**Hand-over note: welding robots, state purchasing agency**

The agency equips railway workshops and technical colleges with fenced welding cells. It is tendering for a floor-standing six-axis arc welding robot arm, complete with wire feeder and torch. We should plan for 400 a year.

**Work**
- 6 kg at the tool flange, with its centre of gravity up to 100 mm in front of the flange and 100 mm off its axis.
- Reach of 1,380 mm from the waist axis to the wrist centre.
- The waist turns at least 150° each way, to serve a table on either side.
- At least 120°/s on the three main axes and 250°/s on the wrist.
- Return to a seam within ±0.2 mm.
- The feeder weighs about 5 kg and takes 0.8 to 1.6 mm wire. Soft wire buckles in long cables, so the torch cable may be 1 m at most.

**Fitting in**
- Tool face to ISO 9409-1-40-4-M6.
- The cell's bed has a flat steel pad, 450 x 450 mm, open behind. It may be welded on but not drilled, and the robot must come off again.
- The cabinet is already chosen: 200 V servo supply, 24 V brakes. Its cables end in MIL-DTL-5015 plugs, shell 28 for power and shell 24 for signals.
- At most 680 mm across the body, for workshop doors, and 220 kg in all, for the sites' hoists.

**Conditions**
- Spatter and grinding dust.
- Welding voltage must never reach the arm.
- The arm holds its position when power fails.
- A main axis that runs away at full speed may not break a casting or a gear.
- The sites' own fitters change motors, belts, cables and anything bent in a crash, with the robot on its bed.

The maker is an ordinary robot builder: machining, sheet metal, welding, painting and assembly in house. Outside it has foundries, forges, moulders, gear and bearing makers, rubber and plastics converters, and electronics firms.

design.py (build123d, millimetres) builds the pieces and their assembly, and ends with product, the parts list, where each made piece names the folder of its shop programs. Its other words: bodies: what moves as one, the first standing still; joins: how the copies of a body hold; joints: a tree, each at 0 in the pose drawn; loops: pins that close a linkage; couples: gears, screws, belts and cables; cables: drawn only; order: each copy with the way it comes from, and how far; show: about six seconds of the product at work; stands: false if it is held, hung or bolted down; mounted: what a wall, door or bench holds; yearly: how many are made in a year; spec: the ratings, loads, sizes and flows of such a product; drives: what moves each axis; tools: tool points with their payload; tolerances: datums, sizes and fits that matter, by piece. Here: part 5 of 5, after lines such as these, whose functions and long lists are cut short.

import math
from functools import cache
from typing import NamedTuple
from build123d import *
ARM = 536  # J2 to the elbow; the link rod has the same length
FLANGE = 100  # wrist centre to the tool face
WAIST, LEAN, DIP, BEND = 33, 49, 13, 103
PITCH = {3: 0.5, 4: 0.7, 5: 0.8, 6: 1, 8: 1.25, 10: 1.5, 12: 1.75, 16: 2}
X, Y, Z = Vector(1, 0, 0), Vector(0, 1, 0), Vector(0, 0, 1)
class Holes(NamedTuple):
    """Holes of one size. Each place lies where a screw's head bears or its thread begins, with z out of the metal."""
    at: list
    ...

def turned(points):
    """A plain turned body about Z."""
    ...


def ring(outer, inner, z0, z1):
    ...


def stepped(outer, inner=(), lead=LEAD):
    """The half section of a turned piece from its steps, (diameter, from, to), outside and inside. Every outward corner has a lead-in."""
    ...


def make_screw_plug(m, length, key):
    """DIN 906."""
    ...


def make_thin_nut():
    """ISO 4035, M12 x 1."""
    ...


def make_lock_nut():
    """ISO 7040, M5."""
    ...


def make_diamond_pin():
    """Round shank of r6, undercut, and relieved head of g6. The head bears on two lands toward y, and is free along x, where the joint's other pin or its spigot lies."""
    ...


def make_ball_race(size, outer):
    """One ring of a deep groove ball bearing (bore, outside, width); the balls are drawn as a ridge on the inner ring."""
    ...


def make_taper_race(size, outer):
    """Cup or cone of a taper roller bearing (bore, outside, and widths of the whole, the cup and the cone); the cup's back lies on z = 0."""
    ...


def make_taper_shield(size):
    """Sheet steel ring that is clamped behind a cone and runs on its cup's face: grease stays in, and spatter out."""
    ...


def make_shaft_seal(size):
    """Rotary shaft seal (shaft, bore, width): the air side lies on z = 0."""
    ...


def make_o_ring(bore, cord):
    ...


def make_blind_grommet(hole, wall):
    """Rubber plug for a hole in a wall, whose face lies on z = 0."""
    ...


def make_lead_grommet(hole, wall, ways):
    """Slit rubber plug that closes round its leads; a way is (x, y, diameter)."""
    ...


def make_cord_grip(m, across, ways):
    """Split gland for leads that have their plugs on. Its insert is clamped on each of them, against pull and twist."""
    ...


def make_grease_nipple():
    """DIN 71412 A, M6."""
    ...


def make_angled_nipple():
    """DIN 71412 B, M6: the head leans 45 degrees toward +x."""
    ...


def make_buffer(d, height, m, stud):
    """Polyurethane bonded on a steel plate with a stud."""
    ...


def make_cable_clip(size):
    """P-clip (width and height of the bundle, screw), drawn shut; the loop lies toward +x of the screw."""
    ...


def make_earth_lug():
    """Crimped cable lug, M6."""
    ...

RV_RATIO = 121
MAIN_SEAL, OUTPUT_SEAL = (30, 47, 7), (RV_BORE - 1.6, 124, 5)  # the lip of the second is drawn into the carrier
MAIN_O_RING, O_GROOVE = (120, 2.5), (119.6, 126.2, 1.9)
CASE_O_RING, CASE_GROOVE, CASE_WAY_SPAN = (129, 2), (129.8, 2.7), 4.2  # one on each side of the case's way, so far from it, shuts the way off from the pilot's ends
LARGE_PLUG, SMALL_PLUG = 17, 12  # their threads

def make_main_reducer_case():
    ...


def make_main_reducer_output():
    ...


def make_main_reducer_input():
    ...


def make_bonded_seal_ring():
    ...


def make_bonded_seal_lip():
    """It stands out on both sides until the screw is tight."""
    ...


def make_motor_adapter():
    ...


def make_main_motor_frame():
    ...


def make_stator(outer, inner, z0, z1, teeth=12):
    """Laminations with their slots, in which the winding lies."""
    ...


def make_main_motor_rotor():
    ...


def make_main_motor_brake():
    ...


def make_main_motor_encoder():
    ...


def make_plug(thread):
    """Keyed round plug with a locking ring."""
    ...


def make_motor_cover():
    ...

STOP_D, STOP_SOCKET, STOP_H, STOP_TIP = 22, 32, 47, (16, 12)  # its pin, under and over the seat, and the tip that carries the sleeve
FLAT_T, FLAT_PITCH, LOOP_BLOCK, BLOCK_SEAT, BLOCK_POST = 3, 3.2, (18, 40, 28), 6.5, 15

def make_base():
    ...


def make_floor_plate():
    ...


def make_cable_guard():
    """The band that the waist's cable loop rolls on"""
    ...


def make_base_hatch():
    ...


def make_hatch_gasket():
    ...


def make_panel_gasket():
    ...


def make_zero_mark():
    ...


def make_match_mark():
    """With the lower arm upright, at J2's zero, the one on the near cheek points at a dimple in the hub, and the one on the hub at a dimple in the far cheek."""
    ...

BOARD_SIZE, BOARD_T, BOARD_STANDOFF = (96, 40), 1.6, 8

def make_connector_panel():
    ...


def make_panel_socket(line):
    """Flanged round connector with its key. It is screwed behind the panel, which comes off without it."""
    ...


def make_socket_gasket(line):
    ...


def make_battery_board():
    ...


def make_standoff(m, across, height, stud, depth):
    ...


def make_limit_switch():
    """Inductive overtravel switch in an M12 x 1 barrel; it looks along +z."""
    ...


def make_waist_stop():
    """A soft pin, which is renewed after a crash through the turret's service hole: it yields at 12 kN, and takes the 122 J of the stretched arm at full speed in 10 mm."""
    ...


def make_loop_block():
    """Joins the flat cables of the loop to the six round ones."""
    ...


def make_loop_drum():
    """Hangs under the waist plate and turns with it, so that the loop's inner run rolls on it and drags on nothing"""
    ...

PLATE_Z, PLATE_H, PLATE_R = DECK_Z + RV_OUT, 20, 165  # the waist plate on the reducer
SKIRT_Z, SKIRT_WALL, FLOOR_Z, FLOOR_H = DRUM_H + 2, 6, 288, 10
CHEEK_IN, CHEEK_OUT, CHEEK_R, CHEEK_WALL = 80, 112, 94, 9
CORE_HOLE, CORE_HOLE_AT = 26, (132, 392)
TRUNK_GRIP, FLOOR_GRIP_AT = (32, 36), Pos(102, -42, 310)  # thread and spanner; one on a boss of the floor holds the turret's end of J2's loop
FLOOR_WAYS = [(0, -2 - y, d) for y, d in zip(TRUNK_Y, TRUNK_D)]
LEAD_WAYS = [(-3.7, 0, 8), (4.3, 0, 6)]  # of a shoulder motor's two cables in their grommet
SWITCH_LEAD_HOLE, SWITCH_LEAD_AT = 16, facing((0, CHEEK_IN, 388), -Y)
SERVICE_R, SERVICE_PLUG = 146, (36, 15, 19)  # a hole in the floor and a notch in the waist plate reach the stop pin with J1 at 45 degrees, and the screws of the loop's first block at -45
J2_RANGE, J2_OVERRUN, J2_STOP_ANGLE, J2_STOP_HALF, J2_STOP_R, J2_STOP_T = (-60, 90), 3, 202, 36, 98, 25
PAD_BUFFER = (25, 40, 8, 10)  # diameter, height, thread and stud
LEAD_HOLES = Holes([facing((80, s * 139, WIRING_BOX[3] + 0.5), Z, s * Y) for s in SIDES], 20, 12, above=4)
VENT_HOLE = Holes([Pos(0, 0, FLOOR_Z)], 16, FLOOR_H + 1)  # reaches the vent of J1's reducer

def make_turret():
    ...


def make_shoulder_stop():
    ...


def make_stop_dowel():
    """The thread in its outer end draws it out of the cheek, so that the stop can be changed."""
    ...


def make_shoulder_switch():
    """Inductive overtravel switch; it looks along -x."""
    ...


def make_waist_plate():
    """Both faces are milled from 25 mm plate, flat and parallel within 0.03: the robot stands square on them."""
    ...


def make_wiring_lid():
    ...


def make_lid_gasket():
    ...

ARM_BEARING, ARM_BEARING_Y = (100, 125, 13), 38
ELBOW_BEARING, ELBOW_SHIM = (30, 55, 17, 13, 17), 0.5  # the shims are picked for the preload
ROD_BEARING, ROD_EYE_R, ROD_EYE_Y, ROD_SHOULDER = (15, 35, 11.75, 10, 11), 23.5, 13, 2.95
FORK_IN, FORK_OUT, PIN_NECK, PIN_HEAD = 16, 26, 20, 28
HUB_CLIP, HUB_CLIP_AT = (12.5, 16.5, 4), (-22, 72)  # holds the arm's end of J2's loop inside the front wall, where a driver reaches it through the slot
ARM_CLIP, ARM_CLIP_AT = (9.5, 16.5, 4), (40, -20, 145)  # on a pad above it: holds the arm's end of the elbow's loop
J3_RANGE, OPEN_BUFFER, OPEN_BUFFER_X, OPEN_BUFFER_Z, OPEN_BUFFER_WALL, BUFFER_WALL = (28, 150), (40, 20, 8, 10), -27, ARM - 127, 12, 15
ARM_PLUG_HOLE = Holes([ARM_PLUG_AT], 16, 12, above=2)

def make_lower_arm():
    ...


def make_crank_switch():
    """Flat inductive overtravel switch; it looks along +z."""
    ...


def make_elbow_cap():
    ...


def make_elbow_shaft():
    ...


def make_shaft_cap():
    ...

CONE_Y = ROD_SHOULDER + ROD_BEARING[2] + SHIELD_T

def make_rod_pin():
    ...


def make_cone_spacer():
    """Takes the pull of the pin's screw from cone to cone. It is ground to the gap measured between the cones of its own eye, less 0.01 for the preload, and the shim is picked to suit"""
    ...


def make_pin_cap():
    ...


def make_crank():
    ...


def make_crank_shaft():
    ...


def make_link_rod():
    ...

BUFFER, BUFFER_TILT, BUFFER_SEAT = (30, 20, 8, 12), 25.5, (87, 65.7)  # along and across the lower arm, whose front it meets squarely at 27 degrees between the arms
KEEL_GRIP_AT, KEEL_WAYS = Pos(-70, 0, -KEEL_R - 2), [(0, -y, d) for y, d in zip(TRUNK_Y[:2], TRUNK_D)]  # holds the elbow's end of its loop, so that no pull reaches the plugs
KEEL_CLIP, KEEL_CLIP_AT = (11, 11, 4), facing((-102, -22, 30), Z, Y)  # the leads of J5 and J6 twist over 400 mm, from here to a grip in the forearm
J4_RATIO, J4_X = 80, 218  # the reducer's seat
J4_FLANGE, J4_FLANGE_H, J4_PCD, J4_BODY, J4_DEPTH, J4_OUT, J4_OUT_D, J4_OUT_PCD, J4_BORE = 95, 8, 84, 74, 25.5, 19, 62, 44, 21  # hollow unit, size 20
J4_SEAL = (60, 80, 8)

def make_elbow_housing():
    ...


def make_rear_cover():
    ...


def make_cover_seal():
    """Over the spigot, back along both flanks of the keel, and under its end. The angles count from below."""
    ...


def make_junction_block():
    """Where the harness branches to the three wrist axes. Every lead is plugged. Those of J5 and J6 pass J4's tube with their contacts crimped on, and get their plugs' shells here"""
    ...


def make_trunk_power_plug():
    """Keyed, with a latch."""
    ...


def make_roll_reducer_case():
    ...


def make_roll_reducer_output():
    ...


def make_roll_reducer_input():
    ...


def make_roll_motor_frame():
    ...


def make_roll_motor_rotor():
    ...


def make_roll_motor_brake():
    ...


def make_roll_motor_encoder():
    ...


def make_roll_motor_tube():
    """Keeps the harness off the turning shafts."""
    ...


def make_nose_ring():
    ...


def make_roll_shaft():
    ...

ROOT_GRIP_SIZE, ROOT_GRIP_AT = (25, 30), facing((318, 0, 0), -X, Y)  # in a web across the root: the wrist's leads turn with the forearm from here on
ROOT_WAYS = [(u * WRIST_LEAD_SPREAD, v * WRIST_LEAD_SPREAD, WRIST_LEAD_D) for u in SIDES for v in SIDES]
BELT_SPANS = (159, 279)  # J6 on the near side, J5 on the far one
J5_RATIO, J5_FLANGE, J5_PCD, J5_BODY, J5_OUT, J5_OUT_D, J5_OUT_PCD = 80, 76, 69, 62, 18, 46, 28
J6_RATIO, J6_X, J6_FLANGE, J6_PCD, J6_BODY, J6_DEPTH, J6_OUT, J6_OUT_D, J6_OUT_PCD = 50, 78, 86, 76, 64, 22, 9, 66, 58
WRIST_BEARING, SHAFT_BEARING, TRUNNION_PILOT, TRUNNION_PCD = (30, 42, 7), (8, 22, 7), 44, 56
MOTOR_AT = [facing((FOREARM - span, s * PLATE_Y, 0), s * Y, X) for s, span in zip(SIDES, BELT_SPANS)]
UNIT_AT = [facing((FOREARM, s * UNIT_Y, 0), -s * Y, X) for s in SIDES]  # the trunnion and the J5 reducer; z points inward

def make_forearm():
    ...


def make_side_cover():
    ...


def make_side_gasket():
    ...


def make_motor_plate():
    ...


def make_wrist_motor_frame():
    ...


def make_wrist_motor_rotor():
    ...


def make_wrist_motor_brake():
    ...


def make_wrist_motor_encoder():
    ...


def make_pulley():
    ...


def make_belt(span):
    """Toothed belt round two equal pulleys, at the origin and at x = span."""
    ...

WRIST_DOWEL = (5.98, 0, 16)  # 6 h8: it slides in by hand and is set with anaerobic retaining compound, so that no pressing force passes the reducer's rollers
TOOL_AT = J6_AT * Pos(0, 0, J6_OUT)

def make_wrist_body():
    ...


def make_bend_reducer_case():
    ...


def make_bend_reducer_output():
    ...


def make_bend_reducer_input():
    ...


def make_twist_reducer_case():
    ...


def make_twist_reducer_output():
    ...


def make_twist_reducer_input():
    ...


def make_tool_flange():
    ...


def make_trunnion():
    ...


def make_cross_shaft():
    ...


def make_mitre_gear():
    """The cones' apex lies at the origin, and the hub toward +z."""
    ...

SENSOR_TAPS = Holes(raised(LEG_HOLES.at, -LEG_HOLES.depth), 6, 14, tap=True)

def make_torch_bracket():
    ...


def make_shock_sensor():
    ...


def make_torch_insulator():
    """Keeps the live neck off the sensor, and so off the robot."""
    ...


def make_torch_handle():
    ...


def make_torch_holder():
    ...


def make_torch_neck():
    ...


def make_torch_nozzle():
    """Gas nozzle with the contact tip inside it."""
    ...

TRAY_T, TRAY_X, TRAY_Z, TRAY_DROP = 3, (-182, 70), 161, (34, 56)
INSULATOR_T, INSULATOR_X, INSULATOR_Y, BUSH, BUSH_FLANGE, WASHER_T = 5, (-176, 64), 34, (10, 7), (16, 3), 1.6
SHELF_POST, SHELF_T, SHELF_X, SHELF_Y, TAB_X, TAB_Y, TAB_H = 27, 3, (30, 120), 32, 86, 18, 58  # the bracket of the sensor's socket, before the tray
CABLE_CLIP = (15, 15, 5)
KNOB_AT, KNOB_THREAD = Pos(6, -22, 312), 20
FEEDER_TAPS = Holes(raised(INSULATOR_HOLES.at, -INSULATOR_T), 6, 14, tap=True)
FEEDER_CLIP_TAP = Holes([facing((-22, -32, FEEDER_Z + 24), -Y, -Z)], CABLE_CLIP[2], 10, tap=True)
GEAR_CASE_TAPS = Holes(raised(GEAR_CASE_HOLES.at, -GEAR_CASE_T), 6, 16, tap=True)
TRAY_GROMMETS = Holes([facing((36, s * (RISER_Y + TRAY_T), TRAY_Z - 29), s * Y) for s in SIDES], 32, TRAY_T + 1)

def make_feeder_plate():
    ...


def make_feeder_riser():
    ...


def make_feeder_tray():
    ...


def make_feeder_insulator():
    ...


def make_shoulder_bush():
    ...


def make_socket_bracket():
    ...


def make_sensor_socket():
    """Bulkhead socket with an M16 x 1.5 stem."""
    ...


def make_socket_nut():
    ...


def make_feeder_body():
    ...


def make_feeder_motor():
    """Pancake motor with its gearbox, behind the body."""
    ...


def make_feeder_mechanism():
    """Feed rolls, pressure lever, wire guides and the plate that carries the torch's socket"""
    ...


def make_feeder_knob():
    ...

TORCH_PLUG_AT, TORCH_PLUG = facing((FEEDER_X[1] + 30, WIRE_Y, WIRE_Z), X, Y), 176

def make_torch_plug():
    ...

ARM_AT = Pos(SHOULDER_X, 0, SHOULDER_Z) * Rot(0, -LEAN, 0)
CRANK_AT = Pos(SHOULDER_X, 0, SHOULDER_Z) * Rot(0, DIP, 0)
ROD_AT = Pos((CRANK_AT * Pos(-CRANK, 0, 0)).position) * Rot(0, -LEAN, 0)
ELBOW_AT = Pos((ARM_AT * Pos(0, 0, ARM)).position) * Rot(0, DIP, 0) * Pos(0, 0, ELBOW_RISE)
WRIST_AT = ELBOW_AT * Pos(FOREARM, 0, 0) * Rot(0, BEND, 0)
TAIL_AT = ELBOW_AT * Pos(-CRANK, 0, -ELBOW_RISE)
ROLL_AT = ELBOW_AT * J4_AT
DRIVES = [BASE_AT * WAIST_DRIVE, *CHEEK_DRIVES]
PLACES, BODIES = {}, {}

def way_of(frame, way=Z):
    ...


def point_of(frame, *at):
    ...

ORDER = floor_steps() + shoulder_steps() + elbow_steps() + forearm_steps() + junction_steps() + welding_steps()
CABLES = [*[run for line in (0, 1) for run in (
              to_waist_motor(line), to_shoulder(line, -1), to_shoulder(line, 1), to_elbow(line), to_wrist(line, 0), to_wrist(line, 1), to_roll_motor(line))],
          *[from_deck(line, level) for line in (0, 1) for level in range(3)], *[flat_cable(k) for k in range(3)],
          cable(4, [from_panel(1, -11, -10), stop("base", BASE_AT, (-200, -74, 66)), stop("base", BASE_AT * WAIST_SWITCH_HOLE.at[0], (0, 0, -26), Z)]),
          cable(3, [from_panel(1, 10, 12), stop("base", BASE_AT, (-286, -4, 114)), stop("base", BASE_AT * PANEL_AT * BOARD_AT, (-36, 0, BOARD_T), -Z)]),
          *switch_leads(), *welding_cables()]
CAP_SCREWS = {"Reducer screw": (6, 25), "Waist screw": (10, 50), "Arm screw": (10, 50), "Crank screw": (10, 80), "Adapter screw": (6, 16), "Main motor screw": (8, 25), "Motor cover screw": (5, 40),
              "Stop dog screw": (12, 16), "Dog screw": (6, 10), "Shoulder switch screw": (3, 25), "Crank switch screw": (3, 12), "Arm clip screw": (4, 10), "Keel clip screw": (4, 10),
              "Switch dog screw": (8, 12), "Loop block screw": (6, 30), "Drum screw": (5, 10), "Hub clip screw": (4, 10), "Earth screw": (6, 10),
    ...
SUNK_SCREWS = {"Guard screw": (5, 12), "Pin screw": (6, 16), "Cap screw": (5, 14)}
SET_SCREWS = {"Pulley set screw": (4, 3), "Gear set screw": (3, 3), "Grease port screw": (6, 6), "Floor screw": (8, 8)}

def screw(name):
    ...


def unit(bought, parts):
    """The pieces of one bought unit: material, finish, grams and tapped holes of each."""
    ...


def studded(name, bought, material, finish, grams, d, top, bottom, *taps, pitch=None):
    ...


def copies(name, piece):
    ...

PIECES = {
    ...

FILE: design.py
    **unit("flat inductive proximity switch 20 x 32 x 8, range 5 mm, 24 V, normally closed", {"Crank switch": ("PBT", "yellow plastic", 12)}),
    **unit("polyurethane sleeve 15.5 x 22 x 12, 90 Shore A", {"Stop sleeve": ("rubber", "black rubber", 3)}),
    **{name: entry for piece, (d, h, m, stud), grams in (("Arm buffer", BUFFER, 30), ("Open buffer", OPEN_BUFFER, 52), ("Shoulder buffer", PAD_BUFFER, 34))
       for name, entry in studded(piece, f"polyurethane stop buffer {d} x {h}, 90 Shore A, one stud M{m} x {stud}", "rubber", "black rubber", grams, m, 0, -stud).items()},
    **studded("Grease nipple", "grease nipple DIN 71412 A, M6", "steel", "zinc steel", 2, 6, 0, -5.5), **studded("Angled nipple", "grease nipple M6, DIN 71412 B, 45 degrees", "steel", "zinc steel", 6, 6, 0, -5.5),
    **unit("slit grommet 20, for cables of 8 and 6 mm", {"Lead grommet": ("rubber", "black rubber", 4)}), **unit("slit grommet 16, for a cable of 3 mm", {"Switch grommet": ("rubber", "black rubber", 3)}),
    **unit("blind grommet 16, for a wall of 10", {"Vent plug": ("rubber", "black rubber", 2)}),
    **unit("blind grommet 26", {"Core plug": ("rubber", "black rubber", 5)}), **unit("blind grommet 16", {"Arm plug": ("rubber", "#6b4038 plastic", 2)}), **unit("blind grommet 32", {"Tray plug": ("rubber", "black rubber", 5)}),
    **unit("MAG welding torch 350 A, 45 degree neck, with insulated shock sensor", {
        "Shock sensor": ("aluminium", "grey steel", 540, SENSOR_TAPS), "Torch handle": ("rubber", "#2e2e33 plastic", 420), "Torch holder": ("brass", "#262628 plastic", 220),
        "Torch neck": ("copper", "#25272c plastic", 290), "Torch nozzle": ("copper", "copper", 60), "Torch insulator": ("phenolic laminate", "black plastic", 18)}),
    **studded("Torch plug", "power plug of the torch cable, 350 A", "brass", "#3d414b plastic", 380, 12, 0, -12),
    **unit("wire feeder 24 V 70 W, two rolls, for 0.8 to 1.6 mm wire", {
        "Feeder body": ("aluminium", "#47626b paint", 1300, FEEDER_TAPS, GEAR_CASE_TAPS, FEEDER_CLIP_TAP), "Feeder motor": ("steel", "#8b8f9c paint", 2100),
        "Feeder mechanism": ("steel", "blackened steel", 1100, Holes([TORCH_PLUG_AT], 12, 14, tap=True)), "Feeder knob": ("PA6", "black plastic", 40, Holes([Rot(180, 0, 0)], 8, KNOB_THREAD, tap=True))}),
    **{name: {"bought": f"{standard} M{m}x{length}", "finish": "blackened steel"} for standard, table in (("ISO4762", CAP_SCREWS), ("ISO10642", SUNK_SCREWS), ("ISO4026", SET_SCREWS)) for name, (m, length) in table.items()},
}
PIECES["Feeder mechanism"]["threads"].append({"male": True, "d": 8, "pitch": PITCH[8], "from": list(KNOB_AT.position - Z * 6), "to": list(KNOB_AT.position + Z * (KNOB_THREAD - 3))})

if __name__ == "__main__":
    assembly = Compound(children=[
        PLACES["Floor plate"][0] * make_floor_plate(),  # Floor plate-1
        *copies("Base dowel", turned(stepped([(10, 0, 24)]))),  # Base dowel
        PLACES["Base"][0] * make_base(),  # Base-1
        PLACES["Cable guard"][0] * make_cable_guard(),  # Cable guard-1
        *copies("Guard screw", screw("Guard screw")),  # Guard screw
        PLACES["Waist stop"][0] * make_waist_stop(),  # Waist stop-1
        PLACES["Stop sleeve"][0] * ring(STOP_D, STOP_TIP[0] - 0.5, 0, STOP_TIP[1]),  # Stop sleeve-1
        PLACES["Overtravel switch"][0] * make_limit_switch(),  # Overtravel switch-1
        *copies("Switch nut", make_thin_nut()),  # Switch nut
        *copies("Loop block", make_loop_block()),  # Loop block
        *copies("Loop block screw", screw("Loop block screw")),  # Loop block screw
        PLACES["Waist plate"][0] * make_waist_plate(),  # Waist plate-1
        PLACES["Stop dog screw"][0] * screw("Stop dog screw"),  # Stop dog screw-1
        *copies("Switch dog screw", screw("Switch dog screw")),  # Switch dog screw
        *copies("Block post", make_standoff(6, 10, BLOCK_POST, 10, 10)),  # Block post
        PLACES["Loop drum"][0] * make_loop_drum(),  # Loop drum-1
        *copies("Drum screw", screw("Drum screw")),  # Drum screw
        *copies("Main reducer case", make_main_reducer_case()),  # Main reducer case
        *copies("Main reducer output", make_main_reducer_output()),  # Main reducer output
        *copies("Main reducer input", make_main_reducer_input()),  # Main reducer input
        *copies("Main reducer seal", make_shaft_seal(OUTPUT_SEAL)),  # Main reducer seal
        *copies("Case O-ring", make_o_ring(*CASE_O_RING)),  # Case O-ring
        *copies("Bonded seal ring", make_bonded_seal_ring()),  # Bonded seal ring
        *copies("Bonded seal lip", make_bonded_seal_lip()),  # Bonded seal lip
        *copies("Reducer screw", screw("Reducer screw")),  # Reducer screw
        *copies("Waist screw", screw("Waist screw")),  # Waist screw
        *copies("Motor adapter", make_motor_adapter()),  # Motor adapter
        *copies("Motor seal", make_shaft_seal(MAIN_SEAL)),  # Motor seal
        *copies("Adapter O-ring", make_o_ring(*MAIN_O_RING)),  # Adapter O-ring
        PLACES["Angled nipple"][0] * make_angled_nipple(),  # Angled nipple-1
        *copies("Grease port screw", screw("Grease port screw")),  # Grease port screw
        *copies("Adapter screw", screw("Adapter screw")),  # Adapter screw
        *copies("Main motor frame", make_main_motor_frame()),  # Main motor frame
        *copies("Main motor stator", make_stator(116, 69, -74, -32)),  # Main motor stator
        *copies("Main motor rotor", make_main_motor_rotor()),  # Main motor rotor
        *copies("Main motor brake", make_main_motor_brake()),  # Main motor brake
        *copies("Main motor encoder", make_main_motor_encoder()),  # Main motor encoder
        *copies("Main motor screw", screw("Main motor screw")),  # Main motor screw
        *copies("Power plug", make_plug(LARGE_PLUG)),  # Power plug
        *copies("Encoder plug", make_plug(SMALL_PLUG)),  # Encoder plug
        PLACES["Connector panel"][0] * make_connector_panel(),  # Connector panel-1
        PLACES["Panel socket"][0] * make_panel_socket(0),  # Panel socket-1
        PLACES["Signal socket"][0] * make_panel_socket(1),  # Signal socket-1
        PLACES["Panel socket gasket"][0] * make_socket_gasket(0),  # Panel socket gasket-1
        PLACES["Signal socket gasket"][0] * make_socket_gasket(1),  # Signal socket gasket-1
        *copies("Socket screw", screw("Socket screw")),  # Socket screw
        *copies("Standoff", make_standoff(3, 5.5, BOARD_STANDOFF, 6, 6)),  # Standoff
        PLACES["Battery board"][0] * make_battery_board(),  # Battery board-1
        *copies("Board screw", screw("Board screw")),  # Board screw
        *copies("Panel screw", screw("Panel screw")),  # Panel screw
        PLACES["Base hatch"][0] * make_base_hatch(),  # Base hatch-1
        PLACES["Hatch gasket"][0] * make_hatch_gasket(),  # Hatch gasket-1
        PLACES["Panel gasket"][0] * make_panel_gasket(),  # Panel gasket-1
        *copies("Hatch screw", screw("Hatch screw")),  # Hatch screw
        *copies("Zero mark", make_zero_mark()),  # Zero mark
        *copies("Mark screw", screw("Mark screw")),  # Mark screw
        *copies("Anchor washer", ring(30, 17, 0, 3)),  # Anchor washer
        *copies("Anchor screw", screw("Anchor screw")),  # Anchor screw
        PLACES["Turret"][0] * make_turret(),  # Turret-1
        *copies("Turret screw", screw("Turret screw")),  # Turret screw
        *copies("Core plug", make_blind_grommet(CORE_HOLE, CHEEK_WALL)),  # Core plug
        *copies("Lead grommet", make_lead_grommet(LEAD_HOLES.d, 7.5, LEAD_WAYS)),  # Lead grommet
        *copies("Match mark", make_match_mark()),  # Match mark
        *copies("Match mark screw", screw("Match mark screw")),  # Match mark screw
        PLACES["Floor grip"][0] * make_cord_grip(*TRUNK_GRIP, FLOOR_WAYS),  # Floor grip-1
        PLACES["Switch grommet"][0] * make_lead_grommet(SWITCH_LEAD_HOLE, CHEEK_WALL, [(0, 0, 3)]),  # Switch grommet-1
        *copies("Floor screw", screw("Floor screw")),  # Floor screw
        PLACES["Vent plug"][0] * make_blind_grommet(VENT_HOLE.d, FLOOR_H),  # Vent plug-1
        PLACES["Service plug"][0] * make_screw_plug(*SERVICE_PLUG),  # Service plug-1
        PLACES["Earth lug"][0] * make_earth_lug(),  # Earth lug-1
        PLACES["Earth screw"][0] * screw("Earth screw"),  # Earth screw-1
        PLACES["Shoulder stop"][0] * make_shoulder_stop(),  # Shoulder stop-1
        *copies("Shoulder buffer", make_buffer(*PAD_BUFFER)),  # Shoulder buffer
        *copies("Shoulder stop screw", screw("Shoulder stop screw")),  # Shoulder stop screw
        *copies("Stop dowel", make_stop_dowel()),  # Stop dowel
        PLACES["Shoulder switch"][0] * make_shoulder_switch(),  # Shoulder switch-1
        *copies("Shoulder switch screw", screw("Shoulder switch screw")),  # Shoulder switch screw
        PLACES["Link rod"][0] * make_link_rod(),  # Link rod-1
        *copies("Rod bearing outer ring", make_taper_race(ROD_BEARING, True)),  # Rod bearing outer ring
        *copies("Rod bearing inner ring", make_taper_race(ROD_BEARING, False)),  # Rod bearing inner ring
        *copies("Rod bearing shield", make_taper_shield(ROD_BEARING)),  # Rod bearing shield
        *copies("Cone spacer", make_cone_spacer()),  # Cone spacer
        *copies("Pin shim", ring(21, 15.1, 0, FORK_IN - CONE_Y)),  # Pin shim
        PLACES["Crank"][0] * make_crank(),  # Crank-1
        *copies("Rod pin", make_rod_pin()),  # Rod pin
        *copies("Pin cap", make_pin_cap()),  # Pin cap
        *copies("Pin screw", screw("Pin screw")),  # Pin screw
        PLACES["Crank shaft"][0] * make_crank_shaft(),  # Crank shaft-1
        *copies("Crank shaft screw", screw("Crank shaft screw")),  # Crank shaft screw
        PLACES["Arm bearing outer ring"][0] * make_ball_race(ARM_BEARING, True),  # Arm bearing outer ring-1
        PLACES["Arm bearing inner ring"][0] * make_ball_race(ARM_BEARING, False),  # Arm bearing inner ring-1
        PLACES["Lower arm"][0] * make_lower_arm(),  # Lower arm-1
        PLACES["Arm plug"][0] * make_blind_grommet(ARM_PLUG_HOLE.d, 9),  # Arm plug-1
        *copies("Grease nipple", make_grease_nipple()),  # Grease nipple
        PLACES["Open buffer"][0] * make_buffer(*OPEN_BUFFER),  # Open buffer-1
        PLACES["Hub clip"][0] * make_cable_clip(HUB_CLIP),  # Hub clip-1
        PLACES["Hub clip screw"][0] * screw("Hub clip screw"),  # Hub clip screw-1
        PLACES["Arm clip"][0] * make_cable_clip(ARM_CLIP),  # Arm clip-1
        PLACES["Arm clip screw"][0] * screw("Arm clip screw"),  # Arm clip screw-1
        PLACES["Crank switch"][0] * make_crank_switch(),  # Crank switch-1
        *copies("Crank switch screw", screw("Crank switch screw")),  # Crank switch screw
        *copies("Dog screw", screw("Dog screw")),  # Dog screw
        *copies("Arm screw", screw("Arm screw")),  # Arm screw
        *copies("Motor cover", make_motor_cover()),  # Motor cover
        *copies("Motor cover screw", screw("Motor cover screw")),  # Motor cover screw
        *copies("Crank screw", screw("Crank screw")),  # Crank screw
        *copies("Wiring lid", make_wiring_lid()),  # Wiring lid
        *copies("Lid gasket", make_lid_gasket()),  # Lid gasket
        *copies("Lid screw", screw("Lid screw")),  # Lid screw
        PLACES["Roll reducer case"][0] * make_roll_reducer_case(),  # Roll reducer case-1
        PLACES["Roll reducer output"][0] * make_roll_reducer_output(),  # Roll reducer output-1
        PLACES["Roll reducer input"][0] * make_roll_reducer_input(),  # Roll reducer input-1
        PLACES["Roll motor frame"][0] * make_roll_motor_frame(),  # Roll motor frame-1
        PLACES["Roll motor stator"][0] * make_stator(52, 34, -90, -46),  # Roll motor stator-1
        PLACES["Roll motor rotor"][0] * make_roll_motor_rotor(),  # Roll motor rotor-1
        PLACES["Roll motor brake"][0] * make_roll_motor_brake(),  # Roll motor brake-1
        PLACES["Roll motor encoder"][0] * make_roll_motor_encoder(),  # Roll motor encoder-1
        PLACES["Roll motor tube"][0] * make_roll_motor_tube(),  # Roll motor tube-1
        *copies("Roll motor screw", screw("Roll motor screw")),  # Roll motor screw
        *copies("Wrist power plug", make_plug(SMALL_PLUG)),  # Wrist power plug
        PLACES["Nose ring"][0] * make_nose_ring(),  # Nose ring-1
        PLACES["Roll seal"][0] * make_shaft_seal(J4_SEAL),  # Roll seal-1
        PLACES["Elbow housing"][0] * make_elbow_housing(),  # Elbow housing-1
        PLACES["Arm buffer"][0] * make_buffer(*BUFFER),  # Arm buffer-1
        PLACES["Keel grip"][0] * make_cord_grip(*TRUNK_GRIP, KEEL_WAYS),  # Keel grip-1
        PLACES["Keel clip"][0] * make_cable_clip(KEEL_CLIP),  # Keel clip-1
        PLACES["Keel clip screw"][0] * screw("Keel clip screw"),  # Keel clip screw-1
        PLACES["Cover seal"][0] * make_cover_seal(),  # Cover seal-1
        *copies("Roll reducer screw", screw("Roll reducer screw")),  # Roll reducer screw
        *copies("Nose screw", screw("Nose screw")),  # Nose screw
        PLACES["Roll shaft"][0] * make_roll_shaft(),  # Roll shaft-1
        *copies("Roll shaft screw", screw("Roll shaft screw")),  # Roll shaft screw
        PLACES["Forearm dowel"][0] * turned(stepped([(6, 0, 14)])),  # Forearm dowel-1

        PLACES["Junction block"][0] * make_junction_block(),  # Junction block-1
        *copies("Junction screw", screw("Junction screw")),  # Junction screw
        PLACES["Trunk power plug"][0] * make_trunk_power_plug(),  # Trunk power plug-1
        PLACES["Trunk signal plug"][0] * make_plug(SMALL_PLUG),  # Trunk signal plug-1
        PLACES["Rear cover"][0] * make_rear_cover(),  # Rear cover-1
        *copies("Rear cover screw", screw("Rear cover screw")),  # Rear cover screw
        PLACES["Elbow shaft"][0] * make_elbow_shaft(),  # Elbow shaft-1
        PLACES["Shaft cap"][0] * make_shaft_cap(),  # Shaft cap-1
        *copies("Elbow bearing shield", make_taper_shield(ELBOW_BEARING)),  # Elbow bearing shield
        *copies("Elbow bearing outer ring", make_taper_race(ELBOW_BEARING, True)),  # Elbow bearing outer ring
        *copies("Elbow bearing inner ring", make_taper_race(ELBOW_BEARING, False)),  # Elbow bearing inner ring
        *copies("Elbow shim", ring(ELBOW_BEARING[1] - 0.1, 45, 0, ELBOW_SHIM)),  # Elbow shim
        *copies("Elbow cap", make_elbow_cap()),  # Elbow cap
        *copies("Cap screw", screw("Cap screw")),  # Cap screw
        PLACES["Forearm"][0] * make_forearm(),  # Forearm-1
        *copies("Forearm screw", screw("Forearm screw")),  # Forearm screw
        PLACES["Forearm grip"][0] * make_cord_grip(*ROOT_GRIP_SIZE, ROOT_WAYS),  # Forearm grip-1
        PLACES["Wrist body"][0] * make_wrist_body(),  # Wrist body-1
        PLACES["Bend reducer case"][0] * make_bend_reducer_case(),  # Bend reducer case-1
        PLACES["Bend reducer output"][0] * make_bend_reducer_output(),  # Bend reducer output-1
        PLACES["Bend reducer input"][0] * make_bend_reducer_input(),  # Bend reducer input-1
        PLACES["Wrist dowel"][0] * turned(stepped([WRIST_DOWEL])),  # Wrist dowel-1
        *copies("Pulley", make_pulley()),  # Pulley
        *copies("Pulley set screw", screw("Pulley set screw")),  # Pulley set screw
        *copies("Bend reducer screw", screw("Bend reducer screw")),  # Bend reducer screw
        *copies("Wrist screw", screw("Wrist screw")),  # Wrist screw
        PLACES["Twist reducer case"][0] * make_twist_reducer_case(),  # Twist reducer case-1
        PLACES["Twist reducer output"][0] * make_twist_reducer_output(),  # Twist reducer output-1
        PLACES["Twist reducer input"][0] * make_twist_reducer_input(),  # Twist reducer input-1
        *copies("Shaft bearing outer ring", make_ball_race(SHAFT_BEARING, True)),  # Shaft bearing outer ring
        *copies("Shaft bearing inner ring", make_ball_race(SHAFT_BEARING, False)),  # Shaft bearing inner ring
        *copies("Shaft shim", ring(14, 8.1, 0, 1)),  # Shaft shim
        *copies("Mitre gear", make_mitre_gear()),  # Mitre gear
        *copies("Gear set screw", screw("Gear set screw")),  # Gear set screw
        *copies("Twist reducer screw", screw("Twist reducer screw")),  # Twist reducer screw
        PLACES["Tool flange"][0] * make_tool_flange(),  # Tool flange-1
        *copies("Flange screw", screw("Flange screw")),  # Flange screw
        PLACES["Trunnion"][0] * make_trunnion(),  # Trunnion-1
        PLACES["Wrist bearing outer ring"][0] * make_ball_race(WRIST_BEARING, True),  # Wrist bearing outer ring-1
        PLACES["Wrist bearing inner ring"][0] * make_ball_race(WRIST_BEARING, False),  # Wrist bearing inner ring-1
        PLACES["Cross shaft"][0] * make_cross_shaft(),  # Cross shaft-1
        *copies("Trunnion screw", screw("Trunnion screw")),  # Trunnion screw
        *copies("Motor plate", make_motor_plate()),  # Motor plate
        *copies("Wrist motor frame", make_wrist_motor_frame()),  # Wrist motor frame
        *copies("Wrist motor stator", make_stator(52, 29, -32, -11)),  # Wrist motor stator
        *copies("Wrist motor rotor", make_wrist_motor_rotor()),  # Wrist motor rotor
        *copies("Wrist motor brake", make_wrist_motor_brake()),  # Wrist motor brake
        *copies("Wrist motor encoder", make_wrist_motor_encoder()),  # Wrist motor encoder
        *copies("Wrist motor screw", screw("Wrist motor screw")),  # Wrist motor screw
        *copies("Plate screw", screw("Plate screw")),  # Plate screw
        PLACES["J6 belt"][0] * make_belt(BELT_SPANS[0]),  # J6 belt-1
        PLACES["J5 belt"][0] * make_belt(BELT_SPANS[1]),  # J5 belt-1
        *copies("Side cover", make_side_cover()),  # Side cover
        *copies("Side gasket", make_side_gasket()),  # Side gasket
        *copies("Side cover screw", screw("Side cover screw")),  # Side cover screw
        PLACES["Torch bracket"][0] * make_torch_bracket(),  # Torch bracket-1
        PLACES["Sensor dowel"][0] * turned(stepped([(6, 0, 14)])),  # Sensor dowel-1
        *copies("Diamond pin", make_diamond_pin()),  # Diamond pin
        PLACES["Shock sensor"][0] * make_shock_sensor(),  # Shock sensor-1
        PLACES["Torch insulator"][0] * make_torch_insulator(),  # Torch insulator-1
        PLACES["Torch handle"][0] * make_torch_handle(),  # Torch handle-1
        PLACES["Torch holder"][0] * make_torch_holder(),  # Torch holder-1
        PLACES["Torch neck"][0] * make_torch_neck(),  # Torch neck-1
        PLACES["Torch nozzle"][0] * make_torch_nozzle(),  # Torch nozzle-1
        *copies("Sensor screw", screw("Sensor screw")),  # Sensor screw
        PLACES["Feeder tray"][0] * make_feeder_tray(),  # Feeder tray-1
        PLACES["Feeder insulator"][0] * make_feeder_insulator(),  # Feeder insulator-1
        *copies("Insulating bush", make_shoulder_bush()),  # Insulating bush
        *copies("Feeder washer", ring(12, 6.4, 0, WASHER_T)),  # Feeder washer
        PLACES["Feeder body"][0] * make_feeder_body(),  # Feeder body-1
        PLACES["Feeder motor"][0] * make_feeder_motor(),  # Feeder motor-1
        PLACES["Feeder mechanism"][0] * make_feeder_mechanism(),  # Feeder mechanism-1
        PLACES["Feeder knob"][0] * make_feeder_knob(),  # Feeder knob-1
        *copies("Gear case screw", screw("Gear case screw")),  # Gear case screw
        *copies("Feeder screw", screw("Feeder screw")),  # Feeder screw
        *copies("Tray plug", make_blind_grommet(TRAY_GROMMETS.d, TRAY_T)),  # Tray plug
        PLACES["Feeder clip"][0] * make_cable_clip(CABLE_CLIP),  # Feeder clip-1
        PLACES["Feeder clip screw"][0] * screw("Feeder clip screw"),  # Feeder clip screw-1
        *copies("Bracket screw", screw("Bracket screw")),  # Bracket screw
        PLACES["Feeder plate"][0] * make_feeder_plate(),  # Feeder plate-1
        *copies("Stand screw", screw("Stand screw")),  # Stand screw
        *copies("Stand post", make_standoff(8, 13, SHELF_POST, 20, 12)),  # Stand post
        PLACES["Socket bracket"][0] * make_socket_bracket(),  # Socket bracket-1
        *copies("Post screw", screw("Post screw")),  # Post screw
        PLACES["Sensor socket"][0] * make_sensor_socket(),  # Sensor socket-1
        PLACES["Socket nut"][0] * make_socket_nut(),  # Socket nut-1
        PLACES["Sensor plug"][0] * make_plug(SMALL_PLUG),  # Sensor plug-1
        *copies("Feeder riser", make_feeder_riser()),  # Feeder riser
        *copies("Riser screw", screw("Riser screw")),  # Riser screw
        *copies("Tray screw", screw("Tray screw")),  # Tray screw
        *copies("Tray nut", make_lock_nut()),  # Tray nut
        PLACES["Torch plug"][0] * make_torch_plug(),  # Torch plug-1
    ])


def hinge(name, on, moves, frame, way, swing=None, **more):
    return {"name": name, "type": "hinge", "on": on, "moves": moves, "at": point_of(frame, 0, 0, 0), "axis": way_of(frame, way), **({"range": swing} if swing else {}), **more}


def geared(rotor, joint, ratio, name, k):
    return {"follows": rotor, "drive": joint, "ratio": ratio, "between": [f"{name} input-{k}", f"{name} output-{k}"], "unit": True}


def driven(joint, name, k, rated, peak, speed, **more):
    return {"joint": joint, "by": [f"{name} stator-{k}", f"{name} rotor-{k}"], "rated": rated, "peak": peak, "speed": speed, "brake": True, **more}


def pressed(name, *seats):
    return [[f"{name}-{k + 1}", seat, "press"] for k, seat in enumerate(seats)]


FOLD = 90 - LEAN - DIP

product = {
    "name": "Six-axis arc welding robot with parallel-link elbow",
    "yearly": 400,
    "pieces": PIECES,
    "bodies": BODIES,
    "joins": [*pressed("Motor seal", "Motor adapter-1", "Motor adapter-2", "Motor adapter-3"), *pressed("Roll seal", "Nose ring-1"), *pressed("Waist stop", "Base-1"), *pressed("Stop sleeve", "Waist stop-1"),
              ["Arm bearing inner ring-1", "Crank shaft-1", "glue"], *pressed("Rod bearing outer ring", *["Link rod-1"] * 4),
              *pressed("Wrist bearing inner ring", "Trunnion-1"), *[[f"Shaft bearing outer ring-{k}", "Trunnion-1", "press"] for k in (2, 3)],
              ["Shaft bearing inner ring-1", "Twist reducer input-1", "glue"], *pressed("Diamond pin", "Tool flange-1", "Torch bracket-1"), *pressed("Base dowel", "Floor plate-1", "Floor plate-1"),
              *pressed("Stop dowel", "Turret-1", "Turret-1"), ["Cover seal-1", "Elbow housing-1", "glue"], *pressed("Forearm dowel", "Roll shaft-1"), ["Wrist dowel-1", "Bend reducer output-1", "glue"], *pressed("Sensor dowel", "Torch bracket-1"),
              *[[plug, wall, "snap"] for plug, wall in (("Core plug-1", "Turret-1"), ("Core plug-2", "Turret-1"), ("Lead grommet-1", "Turret-1"), ("Lead grommet-2", "Turret-1"),
                                                       ("Switch grommet-1", "Turret-1"), ("Vent plug-1", "Turret-1"), ("Trunk power plug-1", "Junction block-1"),
                                                       ("Arm plug-1", "Lower arm-1"), ("Tray plug-1", "Feeder tray-1"), ("Tray plug-2", "Feeder tray-1"))]],
    "joints": [
        hinge("J1 waist", "base", "turret", Pos(0, 0, PLATE_Z), Z, [-170 - WAIST, 170 - WAIST]),
        hinge("J2 shoulder", "turret", "lower arm", ARM_AT, Y, [LEAN + end for end in J2_RANGE]),
        hinge("J3 crank", "turret", "crank", CRANK_AT, -Y, [-LEAN, DIP + 60], after={"J2 shoulder": LEAN}),  # 28 to 150 degrees between the arms at any angle of J2; given with the arm upright
        hinge("elbow", "lower arm", "elbow", ARM_AT * Pos(0, 0, ARM), -Y, [0, J3_RANGE[1] - FOLD]),
        hinge("rod", "crank", "link rod", ROD_AT, Y, [0, J3_RANGE[1] - FOLD]),
        hinge("J4 roll", "elbow", "forearm", ROLL_AT * Pos(0, 0, J4_OUT), Z, [-180, 180]),
        hinge("J5 bend", "forearm", "wrist", WRIST_AT, Y, [-135 - BEND, 135 - BEND]),
        hinge("J6 twist", "wrist", "flange", WRIST_AT * TOOL_AT, Z, [-360, 360], after={"J5 bend": -BEND}),  # given with the wrist straight: bent back over the shoulder, the torch would meet it
        *[hinge(f"J{k} rotor", body, f"J{k} rotor", at * Pos(0, 0, -50), way) for k, body, at, way in zip((1, 2, 3), ("base", "turret", "turret"), DRIVES, (Z, Z, Z))],
        hinge("J4 rotor", "elbow", "J4 rotor", ROLL_AT * Pos(0, 0, -60), Z),
        hinge("J5 input", "forearm", "J5 input", ELBOW_AT * UNIT_AT[1], -Z), hinge("J5 rotor", "forearm", "J5 rotor", ELBOW_AT * MOTOR_AT[1], Z),
        hinge("J6 input", "wrist", "J6 input", WRIST_AT * Pos(40, 0, 0), X), hinge("J6 rotor", "forearm", "J6 rotor", ELBOW_AT * MOTOR_AT[0], Z),
        hinge("J6 cross shaft", "wrist", "J6 cross shaft", WRIST_AT * Pos(0, -30, 0), -Y)],  # it runs in the forearm's trunnion, on J5's axis; its turn is counted from the wrist, where its gear meshes
    "loops": [{"between": ["link rod", "elbow"], "at": point_of(TAIL_AT, 0, 0, 0), "axis": [0, 1, 0]}],
    "couples": [geared("J1 rotor", "J1 waist", RV_RATIO, "Main reducer", 1), geared("J2 rotor", "J2 shoulder", RV_RATIO, "Main reducer", 2), geared("J3 rotor", "J3 crank", RV_RATIO, "Main reducer", 3),
                geared("J4 rotor", "J4 roll", -J4_RATIO, "Roll reducer", 1), geared("J5 input", "J5 bend", -J5_RATIO, "Bend reducer", 1), geared("J6 input", "J6 twist", -J6_RATIO, "Twist reducer", 1),
                {"follows": "J5 rotor", "drive": "J5 input", "between": ["Pulley-4", "Pulley-1"], "belt": "J5 belt-1"},
                {"follows": "J6 cross shaft", "drive": "J6 input", "ratio": -1, "between": ["Mitre gear-2", "Mitre gear-1"]},
                {"follows": "J6 rotor", "drive": "J6 cross shaft", "between": ["Pulley-3", "Pulley-2"], "belt": "J6 belt-1"}],
    "drives": [driven("J1 waist", "Main motor", 1, 412, 1029, 135), driven("J2 shoulder", "Main motor", 2, 412, 1029, 135), driven("J3 crank", "Main motor", 3, 412, 1029, 135),
               driven("J4 roll", "Roll motor", 1, 34, 74, 300), driven("J5 bend", "Wrist motor", 2, 19, 43, 300), driven("J6 twist", "Wrist motor", 1, 12, 34, 420, **{"with": "J5 bend"})],
    "tools": [{"on": "Tool flange-1", "at": point_of(WRIST_AT, FLANGE, 0, 0), "payload_kg": 6}],
    "tolerances": {"together": [["Turret", "Shoulder stop"]]},
    "cables": CABLES,
    "order": ORDER,
    "show": [{"move": {"J1 waist": -WAIST, "J2 shoulder": 52, "J3 crank": 8, "J5 bend": -22}, "seconds": 1.4},
             {"move": {"J1 waist": -WAIST - 28, "J2 shoulder": 72, "J3 crank": 4, "J4 roll": 18, "J5 bend": -38, "J6 twist": -50}, "seconds": 1.1},
             {"move": {"J1 waist": -WAIST + 28, "J4 roll": -18, "J6 twist": 50}, "seconds": 2.4, "steady": True},
             {"move": {"J2 shoulder": 70, "J3 crank": 36, "J4 roll": 40, "J5 bend": -125, "J6 twist": 0}, "seconds": 1.2},
             {"move": {"J1 waist": 0, "J2 shoulder": 0, "J3 crank": 0, "J4 roll": 0, "J5 bend": 0}, "seconds": 1.5}],
    "stands": False,
    "mounted": ["Floor plate-1"],  # welded to the bed of the cell, whose fence keeps people from the arm, the crank and the arc
    "spec": {"grams": 184000},
}
